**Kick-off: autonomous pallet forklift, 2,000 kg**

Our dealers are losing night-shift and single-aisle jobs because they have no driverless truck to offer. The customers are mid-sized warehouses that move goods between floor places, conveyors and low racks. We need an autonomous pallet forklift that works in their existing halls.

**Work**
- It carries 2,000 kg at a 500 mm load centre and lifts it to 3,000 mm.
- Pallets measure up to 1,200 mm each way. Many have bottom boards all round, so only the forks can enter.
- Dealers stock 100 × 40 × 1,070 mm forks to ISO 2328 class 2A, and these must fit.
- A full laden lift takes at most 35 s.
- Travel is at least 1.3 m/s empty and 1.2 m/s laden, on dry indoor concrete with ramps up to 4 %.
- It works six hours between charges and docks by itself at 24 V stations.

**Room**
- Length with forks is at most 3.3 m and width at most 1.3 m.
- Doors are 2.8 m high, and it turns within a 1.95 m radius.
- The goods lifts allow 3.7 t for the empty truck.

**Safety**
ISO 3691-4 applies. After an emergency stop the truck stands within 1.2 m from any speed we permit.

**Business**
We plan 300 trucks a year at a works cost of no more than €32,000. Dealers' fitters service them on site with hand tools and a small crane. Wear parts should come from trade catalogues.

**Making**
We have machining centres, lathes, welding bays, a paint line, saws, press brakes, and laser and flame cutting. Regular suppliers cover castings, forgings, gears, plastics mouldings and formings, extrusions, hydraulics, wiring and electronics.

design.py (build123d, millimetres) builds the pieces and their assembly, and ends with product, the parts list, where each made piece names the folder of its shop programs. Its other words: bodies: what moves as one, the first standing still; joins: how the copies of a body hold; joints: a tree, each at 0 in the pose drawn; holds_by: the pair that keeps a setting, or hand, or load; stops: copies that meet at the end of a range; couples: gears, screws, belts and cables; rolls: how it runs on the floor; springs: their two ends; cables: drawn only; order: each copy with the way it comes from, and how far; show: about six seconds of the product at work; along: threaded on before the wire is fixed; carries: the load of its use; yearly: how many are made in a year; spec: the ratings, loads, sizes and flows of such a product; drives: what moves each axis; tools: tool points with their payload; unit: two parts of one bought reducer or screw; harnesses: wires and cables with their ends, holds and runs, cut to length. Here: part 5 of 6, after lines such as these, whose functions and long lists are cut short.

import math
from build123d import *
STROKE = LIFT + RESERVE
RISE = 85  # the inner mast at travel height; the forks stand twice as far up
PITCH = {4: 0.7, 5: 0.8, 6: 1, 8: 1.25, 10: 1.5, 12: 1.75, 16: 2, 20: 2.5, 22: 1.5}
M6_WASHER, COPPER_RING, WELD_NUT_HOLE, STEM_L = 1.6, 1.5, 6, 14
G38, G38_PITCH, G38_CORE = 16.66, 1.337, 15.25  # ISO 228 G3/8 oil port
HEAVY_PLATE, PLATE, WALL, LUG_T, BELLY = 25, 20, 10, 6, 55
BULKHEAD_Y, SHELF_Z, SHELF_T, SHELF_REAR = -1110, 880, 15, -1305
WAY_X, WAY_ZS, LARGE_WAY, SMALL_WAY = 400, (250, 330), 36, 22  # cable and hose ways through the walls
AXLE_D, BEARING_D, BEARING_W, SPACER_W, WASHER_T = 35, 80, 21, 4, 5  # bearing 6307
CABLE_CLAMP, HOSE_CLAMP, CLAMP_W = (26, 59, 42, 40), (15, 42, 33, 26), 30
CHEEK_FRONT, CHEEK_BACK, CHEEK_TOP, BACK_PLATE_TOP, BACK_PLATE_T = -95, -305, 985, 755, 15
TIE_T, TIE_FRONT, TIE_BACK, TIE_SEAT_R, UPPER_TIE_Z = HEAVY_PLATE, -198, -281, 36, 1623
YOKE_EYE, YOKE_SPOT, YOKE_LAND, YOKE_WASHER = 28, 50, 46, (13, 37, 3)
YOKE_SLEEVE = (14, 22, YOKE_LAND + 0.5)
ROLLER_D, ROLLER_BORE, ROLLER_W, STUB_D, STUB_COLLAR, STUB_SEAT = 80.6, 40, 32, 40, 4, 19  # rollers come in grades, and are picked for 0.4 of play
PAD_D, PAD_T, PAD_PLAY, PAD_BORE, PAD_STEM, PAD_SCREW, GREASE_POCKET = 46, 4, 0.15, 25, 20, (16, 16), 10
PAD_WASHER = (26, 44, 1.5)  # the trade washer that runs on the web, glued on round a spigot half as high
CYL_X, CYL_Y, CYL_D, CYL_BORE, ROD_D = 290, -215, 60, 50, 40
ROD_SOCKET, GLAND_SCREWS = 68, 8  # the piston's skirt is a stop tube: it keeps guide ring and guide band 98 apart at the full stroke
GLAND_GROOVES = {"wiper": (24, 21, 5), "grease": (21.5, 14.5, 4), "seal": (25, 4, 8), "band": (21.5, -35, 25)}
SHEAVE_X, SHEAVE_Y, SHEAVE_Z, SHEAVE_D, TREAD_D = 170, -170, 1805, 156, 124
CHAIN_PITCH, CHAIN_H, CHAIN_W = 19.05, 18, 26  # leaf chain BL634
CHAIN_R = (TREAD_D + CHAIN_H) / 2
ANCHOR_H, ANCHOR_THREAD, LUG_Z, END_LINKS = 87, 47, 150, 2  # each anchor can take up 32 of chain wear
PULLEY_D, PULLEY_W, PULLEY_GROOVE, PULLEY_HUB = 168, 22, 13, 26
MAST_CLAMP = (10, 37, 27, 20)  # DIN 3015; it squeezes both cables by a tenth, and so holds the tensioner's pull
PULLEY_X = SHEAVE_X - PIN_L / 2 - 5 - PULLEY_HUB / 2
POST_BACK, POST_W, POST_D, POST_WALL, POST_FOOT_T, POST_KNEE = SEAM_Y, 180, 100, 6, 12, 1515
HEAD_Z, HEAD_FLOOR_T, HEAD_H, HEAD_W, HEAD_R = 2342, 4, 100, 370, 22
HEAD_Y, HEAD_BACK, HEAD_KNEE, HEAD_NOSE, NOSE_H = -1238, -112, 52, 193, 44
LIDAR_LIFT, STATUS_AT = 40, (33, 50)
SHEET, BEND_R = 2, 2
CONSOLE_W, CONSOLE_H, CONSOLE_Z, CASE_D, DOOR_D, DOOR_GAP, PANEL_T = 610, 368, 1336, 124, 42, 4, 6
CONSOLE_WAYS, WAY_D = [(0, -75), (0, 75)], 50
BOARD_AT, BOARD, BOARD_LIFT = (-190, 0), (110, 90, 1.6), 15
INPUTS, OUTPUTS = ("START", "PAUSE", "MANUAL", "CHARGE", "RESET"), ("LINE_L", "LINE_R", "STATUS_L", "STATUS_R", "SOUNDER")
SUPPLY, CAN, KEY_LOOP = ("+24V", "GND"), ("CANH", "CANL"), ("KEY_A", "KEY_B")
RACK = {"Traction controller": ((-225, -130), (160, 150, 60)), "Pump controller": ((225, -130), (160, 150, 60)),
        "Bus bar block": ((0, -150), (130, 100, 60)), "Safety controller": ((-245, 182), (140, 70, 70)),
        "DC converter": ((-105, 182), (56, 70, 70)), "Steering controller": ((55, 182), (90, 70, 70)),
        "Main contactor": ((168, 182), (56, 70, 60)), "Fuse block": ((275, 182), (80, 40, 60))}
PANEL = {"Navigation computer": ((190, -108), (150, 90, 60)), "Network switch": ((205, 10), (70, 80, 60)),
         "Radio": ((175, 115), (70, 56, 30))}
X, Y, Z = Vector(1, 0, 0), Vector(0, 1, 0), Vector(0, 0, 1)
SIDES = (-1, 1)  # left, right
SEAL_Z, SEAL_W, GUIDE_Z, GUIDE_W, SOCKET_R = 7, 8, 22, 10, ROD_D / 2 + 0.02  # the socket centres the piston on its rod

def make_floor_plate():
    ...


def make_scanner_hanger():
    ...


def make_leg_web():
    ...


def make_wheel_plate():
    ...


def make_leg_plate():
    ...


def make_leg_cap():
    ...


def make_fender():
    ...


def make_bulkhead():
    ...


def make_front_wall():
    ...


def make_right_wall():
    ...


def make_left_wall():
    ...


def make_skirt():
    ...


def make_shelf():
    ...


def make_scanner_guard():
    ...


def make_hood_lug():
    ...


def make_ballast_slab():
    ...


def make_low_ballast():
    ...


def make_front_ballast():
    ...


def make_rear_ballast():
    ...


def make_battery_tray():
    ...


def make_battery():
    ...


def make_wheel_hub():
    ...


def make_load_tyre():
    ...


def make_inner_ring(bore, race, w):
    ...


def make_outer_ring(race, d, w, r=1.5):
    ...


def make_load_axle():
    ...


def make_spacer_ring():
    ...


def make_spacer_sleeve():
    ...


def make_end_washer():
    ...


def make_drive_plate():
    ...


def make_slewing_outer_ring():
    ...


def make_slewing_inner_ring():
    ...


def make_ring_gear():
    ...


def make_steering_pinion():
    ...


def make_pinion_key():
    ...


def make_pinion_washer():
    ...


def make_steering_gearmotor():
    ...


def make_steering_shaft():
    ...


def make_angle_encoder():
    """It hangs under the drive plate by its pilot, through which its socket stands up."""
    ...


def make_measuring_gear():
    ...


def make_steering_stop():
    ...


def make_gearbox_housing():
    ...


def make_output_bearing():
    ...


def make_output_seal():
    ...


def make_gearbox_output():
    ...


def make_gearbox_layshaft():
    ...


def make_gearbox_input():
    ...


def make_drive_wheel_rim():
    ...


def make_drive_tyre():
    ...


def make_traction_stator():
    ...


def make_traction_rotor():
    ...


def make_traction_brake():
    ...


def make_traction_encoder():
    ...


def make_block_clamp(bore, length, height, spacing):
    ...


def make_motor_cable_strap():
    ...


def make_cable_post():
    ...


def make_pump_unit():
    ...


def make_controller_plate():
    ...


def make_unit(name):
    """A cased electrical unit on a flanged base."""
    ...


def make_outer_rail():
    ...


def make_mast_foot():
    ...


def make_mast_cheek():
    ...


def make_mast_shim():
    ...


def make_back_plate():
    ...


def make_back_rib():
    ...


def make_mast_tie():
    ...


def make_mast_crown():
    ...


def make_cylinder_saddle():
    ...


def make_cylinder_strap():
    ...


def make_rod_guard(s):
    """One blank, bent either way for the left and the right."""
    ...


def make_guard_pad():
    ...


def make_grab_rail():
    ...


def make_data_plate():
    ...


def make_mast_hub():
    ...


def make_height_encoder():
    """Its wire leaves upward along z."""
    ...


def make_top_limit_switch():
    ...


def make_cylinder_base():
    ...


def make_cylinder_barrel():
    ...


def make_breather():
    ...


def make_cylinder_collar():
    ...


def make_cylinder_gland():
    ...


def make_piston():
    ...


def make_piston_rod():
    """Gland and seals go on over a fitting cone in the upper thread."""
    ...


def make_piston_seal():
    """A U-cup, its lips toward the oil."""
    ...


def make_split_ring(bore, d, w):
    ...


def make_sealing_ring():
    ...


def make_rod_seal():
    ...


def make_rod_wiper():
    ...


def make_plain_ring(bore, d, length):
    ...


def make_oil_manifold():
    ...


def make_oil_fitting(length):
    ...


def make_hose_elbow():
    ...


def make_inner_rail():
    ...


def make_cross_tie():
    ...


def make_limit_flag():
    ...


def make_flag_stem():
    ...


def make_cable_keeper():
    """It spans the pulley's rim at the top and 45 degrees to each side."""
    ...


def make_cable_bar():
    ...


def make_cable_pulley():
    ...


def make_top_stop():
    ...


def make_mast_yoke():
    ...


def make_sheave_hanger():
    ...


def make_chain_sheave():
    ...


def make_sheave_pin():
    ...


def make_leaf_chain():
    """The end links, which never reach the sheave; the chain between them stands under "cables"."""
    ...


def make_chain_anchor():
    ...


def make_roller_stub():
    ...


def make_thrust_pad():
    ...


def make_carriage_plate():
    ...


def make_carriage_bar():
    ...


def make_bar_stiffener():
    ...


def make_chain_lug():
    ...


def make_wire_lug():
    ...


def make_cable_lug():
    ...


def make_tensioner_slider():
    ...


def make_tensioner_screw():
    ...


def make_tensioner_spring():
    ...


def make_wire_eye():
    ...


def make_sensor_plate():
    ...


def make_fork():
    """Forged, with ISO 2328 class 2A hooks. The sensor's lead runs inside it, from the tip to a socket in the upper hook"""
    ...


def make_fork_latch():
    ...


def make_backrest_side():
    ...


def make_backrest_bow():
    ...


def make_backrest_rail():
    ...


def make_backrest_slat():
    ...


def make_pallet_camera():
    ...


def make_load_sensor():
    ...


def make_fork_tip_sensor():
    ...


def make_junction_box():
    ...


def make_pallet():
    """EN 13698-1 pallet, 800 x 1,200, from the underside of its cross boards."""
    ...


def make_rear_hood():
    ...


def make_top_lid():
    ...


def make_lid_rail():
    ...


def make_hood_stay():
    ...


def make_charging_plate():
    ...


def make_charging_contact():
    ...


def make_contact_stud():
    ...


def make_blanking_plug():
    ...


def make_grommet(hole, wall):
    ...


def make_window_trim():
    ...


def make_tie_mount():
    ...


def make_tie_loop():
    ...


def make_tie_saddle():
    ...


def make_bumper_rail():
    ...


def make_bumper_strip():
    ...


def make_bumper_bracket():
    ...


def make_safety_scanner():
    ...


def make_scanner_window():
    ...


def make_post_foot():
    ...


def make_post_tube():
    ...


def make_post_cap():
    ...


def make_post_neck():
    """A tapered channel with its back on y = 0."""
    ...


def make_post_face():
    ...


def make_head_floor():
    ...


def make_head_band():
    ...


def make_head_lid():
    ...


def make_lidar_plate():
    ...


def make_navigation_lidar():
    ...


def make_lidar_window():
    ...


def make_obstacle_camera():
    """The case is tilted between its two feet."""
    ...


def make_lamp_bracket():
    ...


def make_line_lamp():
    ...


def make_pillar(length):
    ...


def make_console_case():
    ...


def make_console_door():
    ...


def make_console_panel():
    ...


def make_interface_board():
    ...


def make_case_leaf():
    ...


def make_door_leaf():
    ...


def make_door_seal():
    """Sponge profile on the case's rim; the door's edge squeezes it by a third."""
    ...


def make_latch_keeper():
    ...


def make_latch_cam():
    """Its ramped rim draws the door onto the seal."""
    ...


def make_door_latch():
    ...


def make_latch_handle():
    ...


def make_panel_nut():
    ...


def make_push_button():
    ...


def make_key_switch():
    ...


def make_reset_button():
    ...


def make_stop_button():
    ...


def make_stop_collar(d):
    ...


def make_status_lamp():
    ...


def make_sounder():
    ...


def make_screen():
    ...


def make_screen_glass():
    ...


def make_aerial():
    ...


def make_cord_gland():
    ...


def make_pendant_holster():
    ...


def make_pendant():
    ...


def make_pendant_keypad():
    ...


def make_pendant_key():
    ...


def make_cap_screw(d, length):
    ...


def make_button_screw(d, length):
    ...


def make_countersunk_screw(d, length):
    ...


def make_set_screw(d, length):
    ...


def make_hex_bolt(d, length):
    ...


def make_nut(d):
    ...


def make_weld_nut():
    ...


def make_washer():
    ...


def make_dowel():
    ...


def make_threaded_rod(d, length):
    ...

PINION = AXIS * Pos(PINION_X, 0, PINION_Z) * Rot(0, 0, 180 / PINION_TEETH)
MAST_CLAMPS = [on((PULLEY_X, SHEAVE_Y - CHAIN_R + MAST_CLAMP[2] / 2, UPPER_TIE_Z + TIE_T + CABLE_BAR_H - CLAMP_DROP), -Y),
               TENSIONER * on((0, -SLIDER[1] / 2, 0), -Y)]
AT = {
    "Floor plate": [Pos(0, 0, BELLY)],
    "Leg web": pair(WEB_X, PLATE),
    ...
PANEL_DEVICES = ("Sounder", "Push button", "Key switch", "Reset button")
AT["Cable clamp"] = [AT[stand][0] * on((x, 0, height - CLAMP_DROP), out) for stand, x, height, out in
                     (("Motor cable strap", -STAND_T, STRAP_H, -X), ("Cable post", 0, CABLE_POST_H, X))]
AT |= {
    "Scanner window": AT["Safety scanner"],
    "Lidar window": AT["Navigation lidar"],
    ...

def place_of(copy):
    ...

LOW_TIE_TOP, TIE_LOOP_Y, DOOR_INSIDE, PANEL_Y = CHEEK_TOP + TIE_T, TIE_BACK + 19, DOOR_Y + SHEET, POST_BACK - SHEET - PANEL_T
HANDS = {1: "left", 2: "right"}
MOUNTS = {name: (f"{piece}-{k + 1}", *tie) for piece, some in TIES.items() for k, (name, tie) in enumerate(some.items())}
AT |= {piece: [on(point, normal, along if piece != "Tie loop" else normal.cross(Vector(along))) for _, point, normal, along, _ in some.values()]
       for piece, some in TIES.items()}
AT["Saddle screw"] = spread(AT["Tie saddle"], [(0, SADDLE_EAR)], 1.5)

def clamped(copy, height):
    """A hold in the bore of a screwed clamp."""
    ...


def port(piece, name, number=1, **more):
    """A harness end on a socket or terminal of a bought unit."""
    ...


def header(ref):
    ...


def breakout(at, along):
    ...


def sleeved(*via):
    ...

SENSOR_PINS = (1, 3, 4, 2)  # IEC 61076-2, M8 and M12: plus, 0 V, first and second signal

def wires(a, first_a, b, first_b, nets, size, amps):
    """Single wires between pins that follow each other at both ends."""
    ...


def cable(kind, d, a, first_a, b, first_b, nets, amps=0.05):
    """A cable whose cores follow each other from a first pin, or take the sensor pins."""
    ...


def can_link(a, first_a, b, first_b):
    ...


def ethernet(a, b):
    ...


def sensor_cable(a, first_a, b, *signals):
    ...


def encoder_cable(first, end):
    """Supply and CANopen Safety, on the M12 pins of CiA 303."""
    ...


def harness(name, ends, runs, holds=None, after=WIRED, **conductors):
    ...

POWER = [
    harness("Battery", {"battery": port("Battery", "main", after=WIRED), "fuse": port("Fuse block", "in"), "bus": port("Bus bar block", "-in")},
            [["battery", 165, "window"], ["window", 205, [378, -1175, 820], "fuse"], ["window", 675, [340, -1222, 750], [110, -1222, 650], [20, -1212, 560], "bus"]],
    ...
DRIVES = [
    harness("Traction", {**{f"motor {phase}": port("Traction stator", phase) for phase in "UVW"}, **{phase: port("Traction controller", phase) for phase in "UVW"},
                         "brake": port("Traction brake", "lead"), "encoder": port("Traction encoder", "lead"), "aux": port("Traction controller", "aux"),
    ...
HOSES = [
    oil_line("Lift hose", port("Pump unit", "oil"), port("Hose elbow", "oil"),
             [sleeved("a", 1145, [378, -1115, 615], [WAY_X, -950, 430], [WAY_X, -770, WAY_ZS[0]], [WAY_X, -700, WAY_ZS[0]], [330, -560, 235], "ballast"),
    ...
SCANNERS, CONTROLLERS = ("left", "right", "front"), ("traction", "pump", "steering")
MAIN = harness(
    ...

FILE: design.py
    cables=[*(cable("8x0.25 cable", 6.3, "scanners", 1 + 8 * k, f"{where} scanner", 1,
                    ("VIN", "GND", *(f"{where.upper()}_{core}" for core in ("A", "B", "FIELD1", "FIELD2", "FIELD3", "FIELD4"))), 0.2) for k, where in enumerate(SCANNERS)),
            cable("4x0.25 cable", 4.4, "in", 3, "bumper", 1, ("EDGE_1", "EDGE_2", "EDGE_3", "EDGE_4")), encoder_cable(11, "height"), encoder_cable(15, "angle"),
            cable("3x0.5 cable", 5.1, "in", 19, "hub", SENSOR_PINS, ("VIN", "GND", "TOP"), 0.7),
            can_link("board", 3, "steering", 3), can_link("steering", 5, "pump", 3), can_link("pump", 5, "traction", 3), can_link("traction", 5, "out", 9),
            can_link("out", 11, "battery can", 1), ethernet("switch", "hub net")])
FALL = round(2 * (SHEAVE_Z + RISE) - sum(place.position.Z for place in MAST_CLAMPS) + math.pi * CHAIN_R + 3)
MAST = harness(
    "Mast",
    {**{f"hub {name}": port("Mast hub", name) for name in ("limit", "eyes", "camera")},
     "limit": port("Top limit switch", "plug"), "camera": port("Pallet camera", "plug", exit=list(X), row=list(Z)), "box": port("Junction box", "trunk")},
    [["hub limit", 100, "cheek high"], ["hub eyes", 100, "cheek high"], ["hub camera", 115, "cheek high"],
     ["cheek high", 205, [345, -250, 1045], "low tie right", 216, "low tie middle", 266, "low tie left", 280, [-335, -245, 1065], "left rail low",
      281, "left rail high", 265, [-335, -240, 1575], "upper tie left", 190, "limit"],
     sleeved("cheek high", 222, "right rail low"),
     ["right rail low", 281, "right rail high", 265, [335, -240, 1575], "upper tie right", 200, [150, -285, 1570], "upper tie edge", 98, "mast clamp"],
     ["mast clamp", FALL, [PULLEY_X, SHEAVE_Y - CHAIN_R, SHEAVE_Z + RISE], [PULLEY_X, SHEAVE_Y, SHEAVE_Z + RISE + CHAIN_R],
      [PULLEY_X, SHEAVE_Y + CHAIN_R, SHEAVE_Z + RISE], "carriage clamp"],
     ["carriage clamp", 220, [135, -70, 105 + 2 * RISE], "carriage"], ["carriage", 265, "camera"], ["carriage", 230, "box"]],
    {name: clamped(f"Mast clamp-{n}", MAST_CLAMP[2] / 2) for n, name in enumerate(("mast clamp", "carriage clamp"), 1)},
    cables=[sensor_cable("hub limit", SENSOR_PINS, "limit", "TOP"), ethernet("hub camera", "camera"),
            cable("5x0.34 robot cable", 5.6, "hub eyes", 1, "box", 1, ("VIN", "LOAD", "GND", "TIP_L", "TIP_R"), 0.4)])
# The forks' leads are slack enough for all three spreads.
EYES = [harness(name, {"box": port("Junction box", socket, keyed="numbered sleeves"), "eye": eye | {"keyed": "numbered sleeves"}}, [["box", *way, "eye"]], cables=[sensor_cable("box", SENSOR_PINS, "eye", net)])
        for name, socket, eye, net, way in (("Left fork", "left", port("Fork", "plug", 1), "TIP_L", [440, [-70, 0, 430 + 2 * RISE]]),
                                            ("Right fork", "right", port("Fork", "plug", 2), "TIP_R", [335, [135, -10, 420 + 2 * RISE]]),
                                            ("Load sensor", "load", port("Load sensor", "plug"), "LOAD", [130]))]
CAMERA_SUPPLY = harness("Camera supply", {"box": port("Junction box", "camera", keyed="numbered sleeves"), "camera": port("Pallet camera", "supply", keyed="numbered sleeves")},
                        [["box", 180, "camera"]], cables=[cable("2x0.34 cable", 4.2, "box", SENSOR_PINS, "camera", SENSOR_PINS, ("VIN", "GND"), 0.25)])
LAMPS = [(f"{hand} {lamp.lower()}", lamp, "plug", n) for lamp in ("Line lamp", "Status lamp") for n, hand in HANDS.items()]
DOOR_BUTTONS = dict(zip((*INPUTS, "KEY"), [*(("Push button", n) for n in (1, 2, 3, 4)), ("Reset button", 1), ("Key switch", 1)]))
CONSOLE = [
    harness("Head",
            {"board": header("J3"), "lidar": port("Navigation lidar", "plug"), "camera": port("Obstacle camera", "plug"),
             **{f"switch {name}": port("Network switch", name, keyed="coloured boots") for name in ("lidar", "camera")}, **{end: port(*where) for end, *where in LAMPS}},
            [sleeved("board", 225, [-80, -1360, 1395], "console"),
             ["switch lidar", 190, [55, -1345, 1370], "console"], ["switch camera", 180, [55, -1345, 1385], "console"],
             sleeved("console", 890, [0, POST_BACK, CONSOLE_Z + 75], [0, -1215, POST_KNEE], "neck"), ["neck", 150, "head left"], ["neck", 150, "head right"],
             ["head left", 120, [-122, -1250, 2385], "lidar"], ["head right", 140, [130, -1275, 2362], "camera"],
             *([f"head {hand}", 95, f"{hand} status lamp"] for hand in HANDS.values()), *([f"head {hand}", 120, f"{hand} line lamp"] for hand in HANDS.values())],
            {"console": breakout([0, PANEL_Y - 18, CONSOLE_Z + 75], Y), "neck": breakout([0, HEAD_Y, HEAD_Z - 90], Z)},
            cables=[*(cable("2x0.34 cable", 4.2, "board", 1 + 2 * k, lamp[0], SENSOR_PINS if k < 2 else 1, ("+24V", OUTPUTS[k]), 0.13) for k, lamp in enumerate(LAMPS)),
                    ethernet("switch lidar", "lidar"), ethernet("switch camera", "camera")]),
    harness("Console supplies", {"board": header("J2"), "computer": port("Navigation computer", "supply"),
                                 "switch": port("Network switch", "supply", keyed="either fits"), "radio": port("Radio", "supply", keyed="either fits")},
            [sleeved("board", 130, [-120, -1335, CONSOLE_Z], "panel middle", 205, "fork"), ["fork", 100, "computer"], ["fork", 115, "switch"], ["fork", 145, "radio"]],
            {"fork": breakout([110, -1375, CONSOLE_Z], X)},
            wires=[*wires("board", 1, "computer", 1, SUPPLY, "AWG20", 1.3), *wires("board", 5, "switch", 1, SUPPLY, "AWG20", 0.8), *wires("board", 7, "radio", 1, SUPPLY, "AWG20", 0.2)],
            cables=[can_link("board", 3, "computer", 3)]),
    *(harness(f"{name.title()} patch", {"switch": port("Network switch", name), name: port(piece, "net")}, [["switch", length, name]], cables=[ethernet("switch", name)])
      for name, piece, length in (("computer", "Navigation computer", 170), ("radio", "Radio", 150))),
    harness("Aerial", {"radio": port("Radio", "aerial"), "aerial": port("Aerial", "lead")}, [["radio", 100, "aerial"]],
            cables=[{"kind": "coax RG316", "d": 2.5, "from": "radio", "to": "aerial"}]),
    harness("Door",
            {"board": header("J4"), "computer": port("Navigation computer", "screen"), "screen net": port("Screen", "net"), "screen": port("Screen", "supply"),
             "sounder": port("Sounder", "plug", keyed="numbered sleeves"), "stop": port("Stop button", "plug", 3),
             **{name: port(piece, "plug", n, keyed="numbered sleeves") for name, (piece, n) in DOOR_BUTTONS.items()}},
            [sleeved("board", 160, [-250, -1350, 1315], "case side", 235, [-275, -1392, 1460], "door hinge"),
             ["computer", 530, [-200, -1375, 1225], [-285, -1362, 1300], "case side"],
             ["door hinge", 255, [-222, -1395, 1320], [-170, -1380, 1405], "screen net"], ["door hinge", 195, [-190, -1420, 1320], "screen"],
             ["door hinge", 135, [-215, -1385, 1330], "sounder"], ["door hinge", 170, "door 1", 93, "door 2", 84, "door 3"],
             ["door 1", 100, [-135, -1385, 1258], "START"], ["door 1", 100, [-135, -1385, 1214], "KEY"],
             ["door 2", 90, [-52, -1385, 1255], "PAUSE"], ["door 2", 90, [-52, -1385, 1217], "RESET"],
             ["door 3", 90, [30, -1385, 1252], "MANUAL"], ["door 3", 145, [95, -1385, 1258], "CHARGE"], ["door 3", 125, [72, -1385, 1215], "stop"]],
            wires=[*(wire for k, name in enumerate(INPUTS) for wire in wires("board", 1 + 2 * k, name, 1, (name, "GND"), "AWG24", 0.01)),
                   *wires("board", 11, "KEY", 1, KEY_LOOP, "AWG24", 0.01),
                   *wires("board", 13, "sounder", 1, ("+24V", "SOUNDER"), "AWG22", 0.1), *wires("board", 15, "screen", 1, SUPPLY, "AWG22", 0.3),
                   *wires("board", 17, "stop", 1, ("STOP_A2", "STOP_A3", "STOP_B2", "STOP_B3"), "AWG24", 0.02)],
            cables=[ethernet("computer", "screen net")]),
    harness("Pendant cord", {"pendant": port("Pendant", "lead"), "board": header("J5") | {"fitted_in_place": True}},
            [["pendant", 895, [-345, -1400, 1092], [-335, -1478, 1074], [-320, -1512, 1020], [-262, -1544, 953], [-150, -1544, 985], [-20, -1515, 1048], [90, -1430, 1065], "gland"],
             ["gland", 290, [100, -1375, 1205], "panel low", 190, [-170, -1340, 1260], "board"]],
            {"gland": {"by": "Cord gland-1", "at": list(AT["Cord gland"][0].position), "along": list(Z)}}, "Rear hood-1",
            cables=[cable("4x0.34 twisted pair cable", 6.8, "board", 1, "pendant", 1, SUPPLY + CAN)])]
HARNESSES = [*POWER, *DRIVES, *HOSES, MAIN, MAST, *EYES, CAMERA_SUPPLY, *CONSOLE]


# ======== Assembly

def placed(piece, places):
    return [place * piece for place in places]


if __name__ == "__main__":
    assembly = Compound(children=[
        *placed(make_floor_plate(), AT["Floor plate"]),  # Floor plate
        *placed(make_leg_web(), AT["Leg web"]),  # Leg web
        *placed(make_leg_plate(), AT["Leg plate"]),  # Leg plate
        *placed(make_leg_cap(), AT["Leg cap"]),  # Leg cap
        *placed(make_fender(), AT["Fender"]),  # Fender
        *placed(make_wheel_plate(), AT["Wheel plate"]),  # Wheel plate
        *placed(make_bulkhead(), AT["Bulkhead"]),  # Bulkhead
        *placed(make_front_wall(), AT["Front wall"]),  # Front wall
        *placed(make_skirt(), AT["Skirt"]),  # Skirt
        *placed(make_left_wall(), AT["Left wall"]),  # Left wall
        *placed(make_right_wall(), AT["Right wall"]),  # Right wall
        *placed(make_shelf(), AT["Shelf"]),  # Shelf
        *placed(make_scanner_guard(), AT["Scanner guard"]),  # Scanner guard
        *placed(make_hood_lug(), AT["Hood lug"]),  # Hood lug
        *placed(make_ballast_slab(), AT["Ballast slab"]),  # Ballast slab
        *placed(make_low_ballast(), AT["Low ballast"]),  # Low ballast
        *placed(make_front_ballast(), AT["Front ballast"]),  # Front ballast
        *placed(make_scanner_hanger(), AT["Scanner hanger"]),  # Scanner hanger
        *placed(make_rear_ballast(), AT["Rear ballast"]),  # Rear ballast
        *placed(make_battery_tray(), AT["Battery tray"]),  # Battery tray
        *placed(make_battery(), AT["Battery"]),  # Battery
        *placed(make_wheel_hub(), AT["Wheel hub"]),  # Wheel hub
        *placed(make_load_tyre(), AT["Load tyre"]),  # Load tyre
        *placed(make_inner_ring(AXLE_D, 54, BEARING_W), AT["Bearing inner ring"]),  # Bearing inner ring
        *placed(make_outer_ring(54, BEARING_D, BEARING_W), AT["Bearing outer ring"]),  # Bearing outer ring
        *placed(make_spacer_sleeve(), AT["Spacer sleeve"]),  # Spacer sleeve
        *placed(make_spacer_ring(), AT["Spacer ring"]),  # Spacer ring
        *placed(make_load_axle(), AT["Load axle"]),  # Load axle
        *placed(make_end_washer(), AT["End washer"]),  # End washer
        *placed(make_drive_plate(), AT["Drive plate"]),  # Drive plate
        *placed(make_slewing_outer_ring(), AT["Slewing outer ring"]),  # Slewing outer ring
        *placed(make_slewing_inner_ring(), AT["Slewing inner ring"]),  # Slewing inner ring
        *placed(make_ring_gear(), AT["Ring gear"]),  # Ring gear
        *placed(make_steering_pinion(), AT["Steering pinion"]),  # Steering pinion
        *placed(make_steering_shaft(), AT["Steering shaft"]),  # Steering shaft
        *placed(make_pinion_key(), AT["Pinion key"]),  # Pinion key
        *placed(make_pinion_washer(), AT["Pinion washer"]),  # Pinion washer
        *placed(make_steering_gearmotor(), AT["Steering gearmotor"]),  # Steering gearmotor
        *placed(make_angle_encoder(), AT["Angle encoder"]),  # Angle encoder
        *placed(make_measuring_gear(), AT["Measuring gear"]),  # Measuring gear
        *placed(make_steering_stop(), AT["Steering stop"]),  # Steering stop
        *placed(make_gearbox_housing(), AT["Gearbox housing"]),  # Gearbox housing
        *placed(make_gearbox_input(), AT["Gearbox input"]),  # Gearbox input
        *placed(make_gearbox_layshaft(), AT["Gearbox layshaft"]),  # Gearbox layshaft
        *placed(make_gearbox_output(), AT["Gearbox output"]),  # Gearbox output
        *placed(make_output_bearing(), AT["Output bearing"]),  # Output bearing
        *placed(make_output_seal(), AT["Output seal"]),  # Output seal
        *placed(make_drive_wheel_rim(), AT["Drive wheel rim"]),  # Drive wheel rim
        *placed(make_drive_tyre(), AT["Drive tyre"]),  # Drive tyre
        *placed(make_traction_stator(), AT["Traction stator"]),  # Traction stator
        *placed(make_traction_rotor(), AT["Traction rotor"]),  # Traction rotor
        *placed(make_traction_brake(), AT["Traction brake"]),  # Traction brake
        *placed(make_traction_encoder(), AT["Traction encoder"]),  # Traction encoder
        *placed(make_motor_cable_strap(), AT["Motor cable strap"]),  # Motor cable strap
        *placed(make_cable_post(), AT["Cable post"]),  # Cable post
        *placed(make_block_clamp(*CABLE_CLAMP), AT["Cable clamp"]),  # Cable clamp
        *placed(make_block_clamp(*HOSE_CLAMP), AT["Hose clamp"]),  # Hose clamp
        *placed(make_pump_unit(), AT["Pump unit"]),  # Pump unit
        *placed(make_controller_plate(), AT["Controller plate"]),  # Controller plate
        *placed(make_unit("Traction controller"), AT["Traction controller"]),  # Traction controller
        *placed(make_unit("Pump controller"), AT["Pump controller"]),  # Pump controller
        *placed(make_unit("Bus bar block"), AT["Bus bar block"]),  # Bus bar block
        *placed(make_unit("Safety controller"), AT["Safety controller"]),  # Safety controller
        *placed(make_unit("DC converter"), AT["DC converter"]),  # DC converter
        *placed(make_unit("Steering controller"), AT["Steering controller"]),  # Steering controller
        *placed(make_unit("Main contactor"), AT["Main contactor"]),  # Main contactor
        *placed(make_unit("Fuse block"), AT["Fuse block"]),  # Fuse block
        *placed(make_mast_foot(), AT["Mast foot"]),  # Mast foot
        *placed(make_outer_rail(), AT["Outer rail"]),  # Outer rail
        *placed(make_mast_cheek(), AT["Mast cheek"]),  # Mast cheek
        *placed(make_back_plate(), AT["Back plate"]),  # Back plate
        *placed(make_back_rib(), AT["Back rib"]),  # Back rib
        *placed(make_mast_shim(), AT["Mast shim"]),  # Mast shim
        *placed(make_mast_tie(), AT["Mast tie"]),  # Mast tie
        *placed(make_mast_crown(), AT["Mast crown"]),  # Mast crown
        *placed(make_rod_guard(1), AT["Rod guard"]),  # Rod guard
        *placed(make_rod_guard(-1), AT["Left rod guard"]),  # Left rod guard
        *placed(make_guard_pad(), AT["Guard pad"]),  # Guard pad
        *placed(make_grab_rail(), AT["Grab rail"]),  # Grab rail
        *placed(make_cylinder_saddle(), AT["Cylinder saddle"]),  # Cylinder saddle
        *placed(make_cylinder_strap(), AT["Cylinder strap"]),  # Cylinder strap
        *placed(make_data_plate(), AT["Data plate"]),  # Data plate
        *placed(make_mast_hub(), AT["Mast hub"]),  # Mast hub
        *placed(make_height_encoder(), AT["Height encoder"]),  # Height encoder
        *placed(make_top_limit_switch(), AT["Top limit switch"]),  # Top limit switch
        *placed(make_cylinder_base(), AT["Cylinder base"]),  # Cylinder base
        *placed(make_cylinder_barrel(), AT["Cylinder barrel"]),  # Cylinder barrel
        *placed(make_cylinder_collar(), AT["Cylinder collar"]),  # Cylinder collar
        *placed(make_cylinder_gland(), AT["Cylinder gland"]),  # Cylinder gland
        *placed(make_rod_seal(), AT["Rod seal"]),  # Rod seal
        *placed(make_rod_wiper(), AT["Rod wiper"]),  # Rod wiper
        *placed(make_split_ring(ROD_D + 0.05, 2 * GLAND_GROOVES["band"][0], GLAND_GROOVES["band"][2] - 0.2), AT["Guide band"]),  # Guide band
        *placed(make_plain_ring(*YOKE_SLEEVE), AT["Yoke sleeve"]),  # Yoke sleeve
        *placed(make_plain_ring(*YOKE_WASHER), AT["Yoke washer"]),  # Yoke washer
        *placed(make_piston_rod(), AT["Piston rod"]),  # Piston rod
        *placed(make_piston(), AT["Piston"]),  # Piston
        *placed(make_oil_fitting(40), AT["Burst valve"]),  # Burst valve
        *placed(make_breather(), AT["Breather"]),  # Breather
        *placed(make_oil_manifold(), AT["Oil manifold"]),  # Oil manifold
        *placed(make_oil_fitting(26), AT["Hose adapter"]),  # Hose adapter
        *placed(make_hose_elbow(), AT["Hose elbow"]),  # Hose elbow
        *placed(make_inner_rail(), AT["Inner rail"]),  # Inner rail
        *placed(make_cross_tie(), AT["Cross tie"]),  # Cross tie
        *placed(make_limit_flag(), AT["Limit flag"]),  # Limit flag
        *placed(make_flag_stem(), AT["Flag stem"]),  # Flag stem
        *placed(make_cable_bar(), AT["Cable bar"]),  # Cable bar
        *placed(make_cable_lug(), AT["Cable lug"]),  # Cable lug
        *placed(make_tensioner_slider(), AT["Tensioner slider"]),  # Tensioner slider
        *placed(make_tensioner_spring(), AT["Tensioner spring"]),  # Tensioner spring
        *placed(make_tensioner_screw(), AT["Tensioner screw"]),  # Tensioner screw
        *placed(make_hex_bolt(8, 50), AT["Tensioner stop"]),  # Tensioner stop
        *placed(make_cable_keeper(), AT["Cable keeper"]),  # Cable keeper
        *placed(make_cable_pulley(), AT["Cable pulley"]),  # Cable pulley
        *placed(make_inner_ring(12.1, 24, PULLEY_HUB), AT["Pulley hub"]),  # Pulley hub
        *placed(make_block_clamp(*MAST_CLAMP), AT["Mast clamp"]),  # Mast clamp
        *placed(make_top_stop(), AT["Top stop"]),  # Top stop
        *placed(make_mast_yoke(), AT["Mast yoke"]),  # Mast yoke
        *placed(make_sheave_hanger(), AT["Sheave hanger"]),  # Sheave hanger
        *placed(make_chain_sheave(), AT["Chain sheave"]),  # Chain sheave
        *placed(make_sheave_pin(), AT["Sheave pin"]),  # Sheave pin
        *placed(make_leaf_chain(), AT["Leaf chain"]),  # Leaf chain
        *placed(make_chain_anchor(), AT["Chain anchor"]),  # Chain anchor
        *placed(make_nut(16), AT["Anchor nut"]),  # Anchor nut
        *placed(make_roller_stub(), AT["Roller stub"]),  # Roller stub
        *placed(make_inner_ring(ROLLER_BORE, 52, ROLLER_W), AT["Roller inner ring"]),  # Roller inner ring
        *placed(make_outer_ring(52, ROLLER_D, ROLLER_W), AT["Roller outer ring"]),  # Roller outer ring
        *placed(make_thrust_pad(), AT["Thrust pad"]),  # Thrust pad
        *placed(make_plain_ring(*PAD_WASHER), AT["Thrust washer"]),  # Thrust washer
        *placed(make_carriage_plate(), AT["Carriage plate"]),  # Carriage plate
        *placed(make_carriage_bar(), AT["Carriage bar"]),  # Carriage bar
        *placed(make_bar_stiffener(), AT["Bar stiffener"]),  # Bar stiffener
        *placed(make_chain_lug(), AT["Chain lug"]),  # Chain lug
        *placed(make_sensor_plate(), AT["Sensor plate"]),  # Sensor plate
        *placed(make_wire_lug(), AT["Wire lug"]),  # Wire lug
        *placed(make_wire_eye(), AT["Wire eye"]),  # Wire eye
        *placed(make_junction_box(), AT["Junction box"]),  # Junction box
        *placed(make_fork(), AT["Fork"]),  # Fork
        *placed(make_fork_latch(), AT["Fork latch"]),  # Fork latch
        *placed(make_backrest_side(), AT["Backrest side"]),  # Backrest side
        *placed(make_backrest_rail(), AT["Backrest rail"]),  # Backrest rail
        *placed(make_backrest_bow(), AT["Backrest bow"]),  # Backrest bow
        *placed(make_backrest_slat(), AT["Backrest slat"]),  # Backrest slat
        *placed(make_pallet_camera(), AT["Pallet camera"]),  # Pallet camera
        *placed(make_load_sensor(), AT["Load sensor"]),  # Load sensor
        *placed(make_fork_tip_sensor(), AT["Fork tip sensor"]),  # Fork tip sensor
        *placed(make_pallet(), AT["Pallet"]),  # Pallet
        *placed(make_rear_hood(), AT["Rear hood"]),  # Rear hood
        *placed(make_top_lid(), AT["Top lid"]),  # Top lid
        *placed(make_lid_rail(), AT["Lid rail"]),  # Lid rail
        *placed(make_hood_stay(), AT["Hood stay"]),  # Hood stay
        *placed(make_washer(), AT["Cover washer"]),  # Cover washer
        *placed(make_charging_plate(), AT["Charging plate"]),  # Charging plate
        *placed(make_washer(), AT["Charging plate washer"]),  # Charging plate washer
        *placed(make_charging_contact(), AT["Charging contact"]),  # Charging contact
        *placed(make_contact_stud(), AT["Contact stud"]),  # Contact stud
        *placed(make_blanking_plug(), AT["Blanking plug"]),  # Blanking plug
        *placed(make_grommet(LARGE_WAY, WALL), AT["Large grommet"]),  # Large grommet
        *placed(make_grommet(SMALL_WAY, WALL), AT["Small grommet"]),  # Small grommet
        *placed(make_grommet(LARGE_WAY, SHELF_T), AT["Shelf grommet"]),  # Shelf grommet
        *placed(make_grommet(LARGE_WAY, BACK_PLATE_T), AT["Mast grommet"]),  # Mast grommet
        *placed(make_grommet(WAY_D, PANEL_T + SHEET + POST_WALL), AT["Console grommet"]),  # Console grommet
        *placed(make_window_trim(), AT["Window trim"]),  # Window trim
        *placed(make_bumper_rail(), AT["Bumper rail"]),  # Bumper rail
        *placed(make_bumper_strip(), AT["Bumper strip"]),  # Bumper strip
        *placed(make_bumper_bracket(), AT["Bumper bracket"]),  # Bumper bracket
        *placed(make_safety_scanner(), AT["Safety scanner"]),  # Safety scanner
        *placed(make_post_foot(), AT["Post foot"]),  # Post foot
        *placed(make_post_tube(), AT["Post tube"]),  # Post tube
        *placed(make_post_cap(), AT["Post cap"]),  # Post cap
        *placed(make_post_neck(), AT["Post neck"]),  # Post neck
        *placed(make_post_face(), AT["Post face"]),  # Post face
        *placed(make_head_floor(), AT["Head floor"]),  # Head floor
        *placed(make_head_band(), AT["Head band"]),  # Head band
        *placed(make_head_lid(), AT["Head lid"]),  # Head lid
        *placed(make_pillar(HEAD_H), AT["Lid pillar"]),  # Lid pillar
        *placed(make_pillar(LIDAR_LIFT), AT["Lidar pillar"]),  # Lidar pillar
        *placed(make_lidar_plate(), AT["Lidar plate"]),  # Lidar plate
        *placed(make_navigation_lidar(), AT["Navigation lidar"]),  # Navigation lidar
        *placed(make_obstacle_camera(), AT["Obstacle camera"]),  # Obstacle camera
        *placed(make_status_lamp(), AT["Status lamp"]),  # Status lamp
        *placed(make_lamp_bracket(), AT["Lamp bracket"]),  # Lamp bracket
        *placed(make_line_lamp(), AT["Line lamp"]),  # Line lamp
        *placed(make_console_case(), AT["Console case"]),  # Console case
        *placed(make_console_panel(), AT["Console panel"]),  # Console panel
        *placed(make_console_door(), AT["Console door"]),  # Console door
        *placed(make_unit("Navigation computer"), AT["Navigation computer"]),  # Navigation computer
        *placed(make_unit("Network switch"), AT["Network switch"]),  # Network switch
        *placed(make_unit("Radio"), AT["Radio"]),  # Radio
        *placed(make_interface_board(), AT["Interface board"]),  # Interface board
        *placed(make_pillar(BOARD_LIFT), AT["Board pillar"]),  # Board pillar
        *placed(make_case_leaf(), AT["Case leaf"]),  # Case leaf
        *placed(make_door_leaf(), AT["Door leaf"]),  # Door leaf
        *placed(make_door_seal(), AT["Door seal"]),  # Door seal
        *placed(make_latch_keeper(), AT["Latch keeper"]),  # Latch keeper
        *placed(make_door_latch(), AT["Door latch"]),  # Door latch
        *placed(make_latch_handle(), AT["Latch handle"]),  # Latch handle
        *placed(make_latch_cam(), AT["Latch cam"]),  # Latch cam
        *placed(make_screen(), AT["Screen"]),  # Screen
        *placed(make_sounder(), AT["Sounder"]),  # Sounder
        *placed(make_push_button(), AT["Push button"]),  # Push button
        *placed(make_key_switch(), AT["Key switch"]),  # Key switch
        *placed(make_reset_button(), AT["Reset button"]),  # Reset button
        *placed(make_stop_collar(72), AT["Stop disc"]),  # Stop disc
        *placed(make_stop_collar(48), AT["Stop collar"]),  # Stop collar
        *placed(make_stop_button(), AT["Stop button"]),  # Stop button
        *placed(make_aerial(), AT["Aerial"]),  # Aerial
        *placed(make_cord_gland(), AT["Cord gland"]),  # Cord gland
        *placed(make_pendant_holster(), AT["Pendant holster"]),  # Pendant holster
        *placed(make_pendant(), AT["Pendant"]),  # Pendant

        *placed(make_scanner_window(), AT["Scanner window"]),  # Scanner window
        *placed(make_lidar_window(), AT["Lidar window"]),  # Lidar window
        *placed(make_screen_glass(), AT["Screen glass"]),  # Screen glass
        *placed(make_pendant_keypad(), AT["Pendant keypad"]),  # Pendant keypad
        *placed(make_pendant_key(), AT["Pendant key"]),  # Pendant key
        *placed(make_piston_seal(), AT["Piston seal"]),  # Piston seal
        *placed(make_split_ring(46.9, CYL_BORE - 0.1, GUIDE_W - 0.2), AT["Guide ring"]),  # Guide ring
        *placed(make_panel_nut(), AT["Door nut"]),  # Door nut
        *placed(make_panel_nut(), AT["Panel nut"]),  # Panel nut
        *placed(make_threaded_rod(20, 660), AT["Ballast rod"]),  # Ballast rod
        *placed(make_threaded_rod(20, 370), AT["Drive plate rod"]),  # Drive plate rod
        *placed(make_nut(20), AT["Rod nut"]),  # Rod nut
        *placed(make_hex_bolt(20, 120), AT["Ballast bolt"]),  # Ballast bolt
        *placed(make_cap_screw(8, 16), AT["Battery screw"]),  # Battery screw
        *placed(make_hex_bolt(12, 25), AT["Axle bolt"]),  # Axle bolt
        *placed(make_cap_screw(10, 12), AT["Keeper screw"]),  # Keeper screw
        *placed(make_cap_screw(12, 40), AT["Slewing screw"]),  # Slewing screw
        *placed(make_dowel(), AT["Slewing dowel"]),  # Slewing dowel
        *placed(make_cap_screw(12, 60), AT["Gearbox screw"]),  # Gearbox screw
        *placed(make_hex_bolt(12, 30), AT["Wheel bolt"]),  # Wheel bolt
        *placed(make_cap_screw(10, 25), AT["Motor screw"]),  # Motor screw
        *placed(make_cap_screw(6, 30), AT["Brake screw"]),  # Brake screw
        *placed(make_button_screw(4, 8), AT["Encoder screw"]),  # Encoder screw
        *placed(make_cap_screw(6, 16), AT["Strap screw"]),  # Strap screw
        *placed(make_cap_screw(8, 20), AT["Gearmotor screw"]),  # Gearmotor screw
        *placed(make_cap_screw(4, 30), AT["Angle encoder screw"]),  # Angle encoder screw
        *placed(make_cap_screw(6, 50), AT["Cable clamp screw"]),  # Cable clamp screw
        *placed(make_cap_screw(6, 45), AT["Hose clamp screw"]),  # Hose clamp screw
        *placed(make_cap_screw(6, 35), AT["Mast clamp screw"]),  # Mast clamp screw
        *placed(make_hex_bolt(12, 45), AT["Pulley bolt"]),  # Pulley bolt
        *placed(make_hex_bolt(8, 16), AT["Pinion bolt"]),  # Pinion bolt
        *placed(make_cap_screw(8, 20), AT["Pump screw"]),  # Pump screw
        *placed(make_cap_screw(8, 20), AT["Plate screw"]),  # Plate screw
        *placed(make_cap_screw(6, 16), AT["Controller screw"]),  # Controller screw
        *placed(make_hex_bolt(20, 45), AT["Cheek bolt"]),  # Cheek bolt
        *placed(make_hex_bolt(10, 100), AT["Saddle bolt"]),  # Saddle bolt
        *placed(make_countersunk_screw(8, 30), AT["Base screw"]),  # Base screw
        *placed(make_cap_screw(6, 45), AT["Gland screw"]),  # Gland screw
        *placed(make_sealing_ring(), AT["Sealing ring"]),  # Sealing ring
        *placed(make_cap_screw(12, 40), AT["Piston screw"]),  # Piston screw
        *placed(make_hex_bolt(12, 70), AT["Yoke screw"]),  # Yoke screw
        *placed(make_cap_screw(6, 70), AT["Manifold screw"]),  # Manifold screw
        *placed(make_button_screw(4, 8), AT["Data plate screw"]),  # Data plate screw
        *placed(make_cap_screw(4, 30), AT["Hub screw"]),  # Hub screw
        *placed(make_button_screw(4, 8), AT["Mast sensor screw"]),  # Mast sensor screw
        *placed(make_cap_screw(6, 16), AT["Height encoder screw"]),  # Height encoder screw
        *placed(make_set_screw(*PAD_SCREW), AT["Pad screw"]),  # Pad screw
        *placed(make_set_screw(*PAD_SCREW), AT["Pad lock screw"]),  # Pad lock screw
        *placed(make_hex_bolt(12, 30), AT["Backrest bolt"]),  # Backrest bolt
        *placed(make_button_screw(4, 8), AT["Carriage sensor screw"]),  # Carriage sensor screw
        *placed(make_cap_screw(6, 16), AT["Lid rail screw"]),  # Lid rail screw
        *placed(make_button_screw(6, 12), AT["Cover screw"]),  # Cover screw
        *placed(make_cap_screw(6, 16), AT["Charging plate screw"]),  # Charging plate screw
        *placed(make_countersunk_screw(8, 25), AT["Contact screw"]),  # Contact screw
        *placed(make_nut(8), AT["Contact nut"]),  # Contact nut
        *placed(make_hex_bolt(8, 16), AT["Bumper bolt"]),  # Bumper bolt
        *placed(make_cap_screw(4, 12), AT["Scanner screw"]),  # Scanner screw
        *placed(make_cap_screw(4, 12), AT["Front scanner screw"]),  # Front scanner screw
        *placed(make_cap_screw(10, 25), AT["Post screw"]),  # Post screw
        *placed(make_cap_screw(6, 16), AT["Console screw"]),  # Console screw
        *placed(make_button_screw(4, 8), AT["Panel screw"]),  # Panel screw
        *placed(make_button_screw(4, 8), AT["Screen screw"]),  # Screen screw
        *placed(make_button_screw(6, 12), AT["Cam screw"]),  # Cam screw
        *placed(make_button_screw(4, 10), AT["Hinge screw"]),  # Hinge screw
        *placed(make_button_screw(4, 10), AT["Holster screw"]),  # Holster screw
        *placed(make_nut(4), AT["Holster nut"]),  # Holster nut
        *placed(make_weld_nut(), AT["Case weld nut"]),  # Case weld nut
        *placed(make_weld_nut(), AT["Door weld nut"]),  # Door weld nut
        *placed(make_button_screw(4, 8), AT["Lidar screw"]),  # Lidar screw
        *placed(make_button_screw(4, 8), AT["Head screw"]),  # Head screw
        *placed(make_button_screw(4, 8), AT["Lamp bracket screw"]),  # Lamp bracket screw
        *placed(make_button_screw(4, 8), AT["Lamp screw"]),  # Lamp screw
        *placed(make_button_screw(4, 8), AT["Head lid screw"]),  # Head lid screw
        *placed(make_tie_mount(), AT["Tie mount"]),  # Tie mount
        *placed(make_tie_loop(), AT["Tie loop"]),  # Tie loop
        *placed(make_tie_saddle(), AT["Tie saddle"]),  # Tie saddle
        *placed(make_button_screw(4, 8), AT["Saddle screw"]),  # Saddle screw
    ])


# ======== The product

GREY, DARK, RED, ZINC = "#37526b paint", "#262d36 paint", "#dc0f22 plastic", "zinc steel"
S355, S235, DC01, C45 = "structural steel S355", "mild steel S235", "steel DC01", "steel C45"
ALLOY, ALUMINIUM = "alloy steel 42CrMo4", "aluminium 5052-H32"
GEARBOX = "drive unit gearbox, helical and bevel reducer 26.25:1, oil bath, tapered roller output bearings"
MOTOR = "AC induction traction motor 24 V 4 kW, 18 N m up to 2100 rpm, field weakening to 3100 rpm"
STEERING = "steering servo motor 24 V 600 W with long-nosed planetary gearbox 64:1, 110 N m at its shaft, and absolute encoder"
ANGLE_ENCODER = "redundant absolute steering angle encoder 24 V with a spring-loaded measuring gear, CANopen Safety, PL d"
FORK = "forged sensor fork ISO 2328 2A, 100 x 40 x 1070, 1,250 kg at 500 mm, with a photoelectric sensor in its tip"
CABLE_PULLEY = "polyamide mast cable pulley 168 x 22 on sealed ball bearings"
CHAIN = "leaf chain BL634, 1.9 m, with two M16 anchor bolts"
LOAD_WHEEL = "load wheel 230 x 110, 95 Shore A polyurethane cast on an iron hub bored for 6307 bearings, 2,400 kg at 6 km/h"
SLEWING, LATCH = "sealed four-point slewing ball bearing 160 x 300 x 40", "quarter-turn cabinet latch M22 with detent"
BEARING, ROLLER = "ball bearing 6307-2RS 35 x 80 x 21", "full-complement mast roller bearing 40 x 80.6 x 32, sealed"
SCANNER, LIDAR = "safety laser scanner 270 deg, 24 V 4 W, PL d", "3D navigation lidar 360 deg, 24 V 10 W"
PENDANT, SCREEN, DRIVE_WHEEL = "hand pendant with four keys, CAN, 24 V", "touch screen 7 inch, 24 V 6 W", "polyurethane drive wheel 250 x 100"


def every(*pieces):
    return [f"{piece}-{k + 1}" for piece in pieces for k in range(len(AT[piece]))]


def nth(piece, *numbers):
    return [f"{piece}-{n}" for n in numbers]


def made(material, finish, *pieces, **more):
    return {piece: {"folder": piece.lower().replace(" ", "_"), "material": material, "finish": finish, **more} for piece in pieces}


def standard(name, *pieces):
    return {piece: {"bought": name, "finish": ZINC} for piece in pieces}


def unit(name, finish, grams, **more):
    return {"bought": name, "finish": finish, "grams": grams, **more}


def threads(d, spots, start, finish, male=False):
    return [{"male": male, "d": d, "pitch": PITCH.get(d, G38_PITCH), "from": [x, y, start], "to": [x, y, finish]} for x, y in spots]


def stem(d=22, length=STEM_L, start=0):
    return threads(d, [(0, 0)], start, -length, True)


def joined(how, first, second):
    """Joins two lists of copies in turn; a shorter list starts again."""
    return [[first[k % len(first)], second[k % len(second)], how] for k in range(max(len(first), len(second)))]


def welds(piece, *others):
    return [join for other in others for join in joined("weld", every(piece), every(other))]


def put(copies, way, travel):
    return [{"put": [copy], "from": list(way), "travel": travel} for copy in copies]


def from_sides(copies, travel, inward=1):
    """Left and right copies in turn, each from its own side, or from the middle."""
    return [{"put": [copy], "from": [SIDES[k % 2] * inward, 0, 0], "travel": travel} for k, copy in enumerate(copies)]


def from_rear(copies, drop):
    """Copies that come in through the open back of the body and are then lowered."""
    return [{"put": [copy], "path": [[0, 0, drop], [0, -520, 0]]} for copy in copies]


def fit(copies, travel=40, sign=1):
    """Copies that go in along their own axis."""
    return [step for copy in copies for step in put([copy], place_of(copy).z_axis.direction * sign, travel)]


def together(copies, travel, sign=1):
    return [{**fit(copies[:1], travel, sign)[0], "put": copies}]


def group(name, first, *steps):
    return [{"group": name, "steps": [{"put": first}, *(step for some in steps for step in some)]}]


def bearing(n):
    return [f"Bearing inner ring-{n}", f"Bearing outer ring-{n}"]


def rollers(*numbers):
    rings = [step for n in numbers for step in together([f"Roller inner ring-{n}", f"Roller outer ring-{n}"], 40)]
    return rings + fit(nth("Thrust pad", *numbers) + nth("Thrust washer", *numbers) + nth("Pad screw", *numbers) + nth("Pad lock screw", *numbers))


def anchors(*numbers):
    return [step for n in numbers for step in fit(nth("Anchor nut", n)) + together([f"Chain anchor-{n}", f"Leaf chain-{n}"], 70) + fit(nth("Anchor nut", n + 4))]


def mast_clamp(n):
    return nth("Mast clamp", n) + nth("Mast clamp screw", 2 * n - 1, 2 * n)


def mounts_on(*hosts):
    return [mount for mount, host, *_ in MOUNTS.values() if host in hosts]


def hinge(name, base, place, moves=None, **more):
    return {"name": name, "type": "hinge", "on": base, "moves": moves or name, "at": list(place.position), "axis": list(place.z_axis.direction), **more}


def chain_falls(s, x):
    """One row of a leaf chain's plates, from the fixed anchor over the sheave to the carriage."""
    x, top, end = s * SHEAVE_X + x, SHEAVE_Z + RISE, ANCHOR_H + END_LINKS * CHAIN_PITCH - 2
    return {"d": 13, "finish": "blackened steel", "through": [
        ["frame", [x, SHEAVE_Y - CHAIN_R, UPPER_TIE_Z + TIE_T + end], [0, 0, 1]], ["inner mast", [x, SHEAVE_Y - CHAIN_R, top], [0, 0, 1]],
        ["inner mast", [x, SHEAVE_Y, top + CHAIN_R], [0, 1, 0]], ["inner mast", [x, SHEAVE_Y + CHAIN_R, top], [0, 0, -1]],
        ["carriage", [x, SHEAVE_Y + CHAIN_R, LUG_Z + 2 * RISE + end], [0, 0, -1]]]}


INNER_FRAME = every("Inner rail", "Cross tie", "Flag stem", "Limit flag", "Mast yoke", "Sheave hanger", "Cable keeper", "Top stop")
ROD_GUARDS, STUB_PARTS = ("Left rod guard", "Rod guard"), ("Roller stub", "Roller inner ring", "Thrust pad", "Thrust washer", "Pad screw", "Pad lock screw")
CARRIAGE_FRAME = every("Carriage plate", "Carriage bar", "Bar stiffener", "Chain lug", "Wire lug", "Cable lug", "Sensor plate", "Fork")
GEARBOX_PARTS = every("Gearbox housing", "Gearbox input", "Gearbox layshaft", "Gearbox output", "Output bearing", "Output seal")
LIFT_RANGE, LEVELS = [-RISE, STROKE - RISE], {1: "lower", 2: "upper"}

FRAME_ORDER = [
    {"put": ["Floor plate-1"]}, *put(every("Leg web"), Z, 250), *put(every("Bulkhead"), Z, 250), *from_sides(every("Leg plate"), 100),
    *put(every("Leg cap", "Fender", "Scanner hanger", "Front ballast"), Z, 250), *from_sides(every("Wheel plate"), 100), *put(every("Front wall"), Z, 1000),
    *put(every("Skirt"), -Y, 300), *from_sides(every("Left wall", "Right wall"), 100), *put(every("Shelf", "Hood lug"), Z, 250),
    *from_sides(every("Scanner guard"), 250), *fit(mounts_on(*every("Left wall", "Right wall", "Skirt", "Leg cap")), 10), *fit(every("Window trim", "Shelf grommet"), 25)]
WHEEL_ORDER = [step for n, hand in HANDS.items() for step in (
    *group(f"{hand} load wheel", nth("Wheel hub", n) + nth("Load tyre", n), together(bearing(2 * n - 1), 30, -1),
           fit(nth("Spacer sleeve", n), 80), together(bearing(2 * n), 30), fit(nth("Spacer ring", 2 * n - 1), 20, -1), fit(nth("Spacer ring", 2 * n), 20)),
    *put([f"@{hand} load wheel"], Y, 250), *fit(nth("Load axle", n), 160, -1), *fit(nth("Keeper screw", n) + nth("End washer", n) + nth("Axle bolt", n)))]
BALLAST_ORDER = [
    *put(every("Ballast slab", "Battery tray", "Ballast rod"), Z, 1050), *fit(nth("Rod nut", 1, 2)),
    *from_rear(every("Rear ballast"), 220)]
DRIVE_ORDER = [
    *group("controllers", every("Controller plate"), fit(every(*RACK)), fit(every("Controller screw", "Tie saddle", "Saddle screw"))),
    *put(["@controllers"], -Y, 520), *fit(every("Plate screw")),
    *group("drive plate", every("Drive plate"), fit(mounts_on("Drive plate-1"))),
    *group("drive unit", GEARBOX_PARTS, together(every("Drive wheel rim", "Drive tyre"), 180, -1), fit(every("Wheel bolt")),
           fit(every("Ring gear"), 60), together(every("Slewing inner ring", "Slewing outer ring"), 60), fit(every("Gearbox screw"), 90),
           put(["@drive plate"], Z, 40), fit(every("Steering stop"), 40, -1), fit(every("Slewing dowel", "Slewing screw"), 50),
           together(every("Steering gearmotor", "Steering shaft"), 110), fit(every("Gearmotor screw")), put(every("Pinion key"), PINION.x_axis.direction, 6),
           fit(every("Steering pinion"), 40, -1), fit(every("Pinion washer", "Pinion bolt")),
           together(every("Angle encoder", "Measuring gear"), 80, -1), fit(every("Angle encoder screw"))),
    {"put": ["@drive unit"], "path": [[0, 0, 10], [0, -100, 0], [0, 0, 390], [0, -450, 0]]},
    *put(every("Drive plate rod"), Z, 380), *fit(nth("Rod nut", 3, 4, 5, 6)),
    {"put": every("Traction stator", "Traction rotor"), "path": [[0, 0, 100], [0, -400, 0]]},
    *from_rear(every("Motor screw"), 300), *from_rear(every("Traction brake", "Brake screw"), 90),
    *fit(every("Traction encoder", "Encoder screw", "Motor cable strap", "Cable post")), *from_rear(every("Strap screw"), 160),
    *put(every("Pump unit"), -Y, 400), *from_rear(every("Pump screw"), 450)]
CYLINDER_ORDER = [step for n, hand in HANDS.items() for step in (
    *group(f"{hand} ram", nth("Piston rod", n), fit(nth("Piston", n), 80, -1), fit(nth("Sealing ring", n) + nth("Piston screw", n), 70),
           fit(nth("Guide ring", n) + nth("Piston seal", n), 40, -1)),
    *group(f"{hand} gland", nth("Cylinder gland", n), fit(nth("Guide band", n), 40, -1), fit(nth("Rod seal", n) + nth("Rod wiper", n))),
    *group(f"{hand} cylinder", nth("Cylinder barrel", n), fit(nth("Cylinder base", n), 40, -1), fit(nth("Cylinder collar", n)),
           put([f"@{hand} ram"], Z, 1600), put([f"@{hand} gland"], Z, 350),
           fit(nth("Gland screw", *range(GLAND_SCREWS * (n - 1) + 1, GLAND_SCREWS * n + 1)))))]
MAST_ORDER = [
    *group("carriage", nth("Carriage bar", 1), put(every("Bar stiffener", "Carriage plate"), -Y, 50), put(nth("Carriage bar", 2), Y, 50), put(every("Sensor plate"), -Y, 300),
           fit(nth("Roller stub", 5, 6, 7, 8) + mounts_on(*CARRIAGE_FRAME)), from_sides(every("Chain lug", "Wire lug", "Cable lug"), 50, -1),
           rollers(5, 6, 7, 8), anchors(3, 4), put(every("Tensioner spring", "Tensioner slider"), -Z, 50), fit(every("Tensioner screw", "Tensioner stop"), 140),
           fit(mast_clamp(2) + every("Pallet camera", "Load sensor", "Junction box", "Carriage sensor screw", "Wire eye"))),
    *(step for n, hand in HANDS.items() for step in group(
        f"{hand} sheave", nth("Chain sheave", n), together(bearing(2 * n + 3), 30, -1), fit(nth("Spacer ring", n + 8)), together(bearing(2 * n + 4), 30),
        fit(nth("Spacer ring", 2 * n + 3), 20, -1), fit(nth("Spacer ring", 2 * n + 4), 20))),
    *group("inner mast", nth("Cross tie", 1), put(every("Inner rail"), Y, 50), put(nth("Cross tie", 2) + every("Flag stem", "Limit flag", "Mast yoke"), -Y, 50),
           put(every("Sheave hanger", "Cable keeper"), -Z, 50), from_sides(every("Top stop"), 50, -1), fit(nth("Roller stub", 1, 2, 3, 4)),
           rollers(1, 2, 3, 4), put(["@left sheave", "@right sheave"], -Y, 200),
           fit(every("Sheave pin"), 90, -1), fit(nth("End washer", 3, 4) + nth("Axle bolt", 3, 4), 8),
           together(every("Pulley hub", "Cable pulley"), 40), fit(every("Pulley bolt"), 60), put(["@carriage"], -Z, 550)),
    *group("mast", every("Mast foot"), put(every("Outer rail", "Back plate"), Z, 50), from_sides(every("Mast cheek"), 50),
           put(every("Mast tie", *ROD_GUARDS, "Guard pad", "Mast crown", "Back rib", "Cable bar"), -Y, 250), put(every("Grab rail"), Y, 50),
           fit(mounts_on(*every("Mast foot", "Mast cheek", "Mast tie", "Outer rail", "Back plate")) + every("Top limit switch", "Mast sensor screw", "Mast grommet") + mast_clamp(1)),
           put(every("Cylinder saddle"), -Y, 200),
           [{"put": [f"@{hand} cylinder"], "path": [[-15 * s, 0, 0], [-70 * s, 24, 0], [-25 * s, 16, 0], [0, 250, 0]]} for s, hand in zip(SIDES, HANDS.values())],
           fit(every("Base screw")), from_sides(every("Cylinder strap"), 60, -1), fit(every("Saddle bolt"), 110),
           fit(every("Oil manifold")), fit(every("Manifold screw"), 80), fit(every("Hose adapter", "Hose elbow", "Breather")), fit(every("Burst valve"), 120),
           anchors(1, 2), put(["@inner mast"], Z, 2000),
           fit(every("Yoke sleeve", "Yoke washer", "Yoke screw"), 80), fit(every("Data plate", "Data plate screw", "Mast hub", "Hub screw"), 50)),
    *fit(every("Height encoder", "Height encoder screw")),
    *put(["@mast"], Z, 1100), *put(every("Mast shim"), Z, 140), *fit(every("Cheek bolt"), 50), *put(every("Low ballast"), Z, 2100), *fit(every("Ballast bolt"), 130)]
POST_ORDER = [
    *group("lidar", every("Navigation lidar", "Lidar window"), fit(every("Lidar plate"), 20, -1), fit(every("Lidar screw"))),
    *group("post", every("Post foot"), put(every("Post tube", "Post cap", "Post neck"), Z, 50), put(every("Post face"), Y, 50),
           put(every("Head floor", "Head band"), Z, 50), fit(every("Lamp bracket"), 40, -1), fit(every("Lamp bracket screw")),
           fit(mounts_on("Head floor-1") + every("Status lamp")), fit(nth("Panel nut", 3, 4)), fit(every("Lidar pillar", "Obstacle camera"), 110),
           put(["@lidar"], Z, 110), fit(every("Head screw", "Lid pillar"), 110)),
    *put(["@post"], Z, 250), *fit(every("Post screw")),
    *(step for n, hand in HANDS.items() for step in group(
        f"{hand} lid rail", nth("Lid rail", n), put(nth("Hood stay", n), -Y, 50), fit(nth("Stop collar", n) + nth("Stop button", n) + nth("Panel nut", n + 4)))),
    *put(every("Battery"), Z, 450), *fit(every("Battery screw")), *put(["@left lid rail", "@right lid rail"], Z, 250), *fit(every("Lid rail screw")),
    *group("console", every("Console case"), put(every("Latch keeper"), -Y, 50), fit(every("Case weld nut"), 10),
           fit(every("Console panel", "Board pillar", "Interface board", *PANEL, "Panel screw"), 130),
           fit(mounts_on("Console case-1", "Console panel-1"))),
    *put(["@console"], -Y, 100), *fit(every("Console screw", "Console grommet", "Aerial", "Cord gland")), *fit(nth("Panel nut", 1, 2), 15), *fit(every("Door seal")),
    *put(every("Pendant holster"), -X, 50), *fit(every("Holster screw", "Holster nut"), 12), *together(every("Pendant", "Pendant keypad", "Pendant key"), 140)]
GUARD_ORDER = [
    *fit(every("Large grommet", "Small grommet", "Blanking plug"), 20),
    *group("bumper", every("Bumper rail"), put(every("Bumper bracket"), Z, 50), put(every("Bumper strip"), Z, 60)),
    *put(["@bumper"], -Y, 850), *fit(every("Bumper bolt")),
    *(step for n in HANDS for step in together([f"Safety scanner-{n}", f"Scanner window-{n}"], 25)), *fit(every("Scanner screw")),
    *group("charger", every("Charging plate"), fit(every("Charging contact", "Contact screw", "Contact nut", "Contact stud"))),
    *put(["@charger"], -X, 60), *fit(every("Charging plate washer", "Charging plate screw"))]
LAST_ORDER = [
    *fit(every("Cable clamp", "Hose clamp"), 10), *fit(every("Cable clamp screw", "Hose clamp screw"), 140),
    *({"put": [f"Fork-{n}", f"Fork tip sensor-{n}"], "from": [s, 0, 0], "travel": 300} for n, s in enumerate(SIDES, 1)), *fit(every("Fork latch"), 50),
    {"put": ["Safety scanner-3", "Scanner window-3"], "from": list(Y), "travel": 80}, *fit(every("Front scanner screw")),
    *group("backrest", every("Backrest rail"), from_sides(every("Backrest side"), 50), put(every("Backrest slat", "Backrest bow"), Z, 50)),
    *put(["@backrest"], Z, 200), *fit(every("Backrest bolt")), *put(every("Line lamp"), -Z, 60), *fit(every("Lamp screw")),
    *put(every("Head lid"), Z, 160), *fit(every("Head lid screw")),
    *put(every("Rear hood"), -Y, 450), {"put": every("Top lid"), "path": [[0, 0, 170], [0, 130, 0], [1000, 0, 0]]}, *fit(every("Cover washer", "Cover screw"), 20),
    *group("door", every("Console door"), fit(every("Door weld nut"), 10), together(every("Screen", "Screen glass"), 50),
           *(together([f"Door latch-{n}", f"Latch handle-{n}"], 70) for n in LEVELS), fit(every("Screen screw", *PANEL_DEVICES, "Stop disc"), 60),
           fit(nth("Stop button", 3) + every("Door nut") + mounts_on("Console door-1"), 60), fit(every("Latch cam"), 20, -1), fit(every("Cam screw"))),
    {"put": ["@door"], "path": [[-15, 0, 0], [0, -150, 0]]}, *(step for n in LEVELS for step in together([f"Case leaf-{n}", f"Door leaf-{n}"], 12)),
    *fit(every("Hinge screw")), *put(every("Pallet"), Y, 1100)]

product = {
    "name": "Autonomous pallet forklift",
    "yearly": 300,
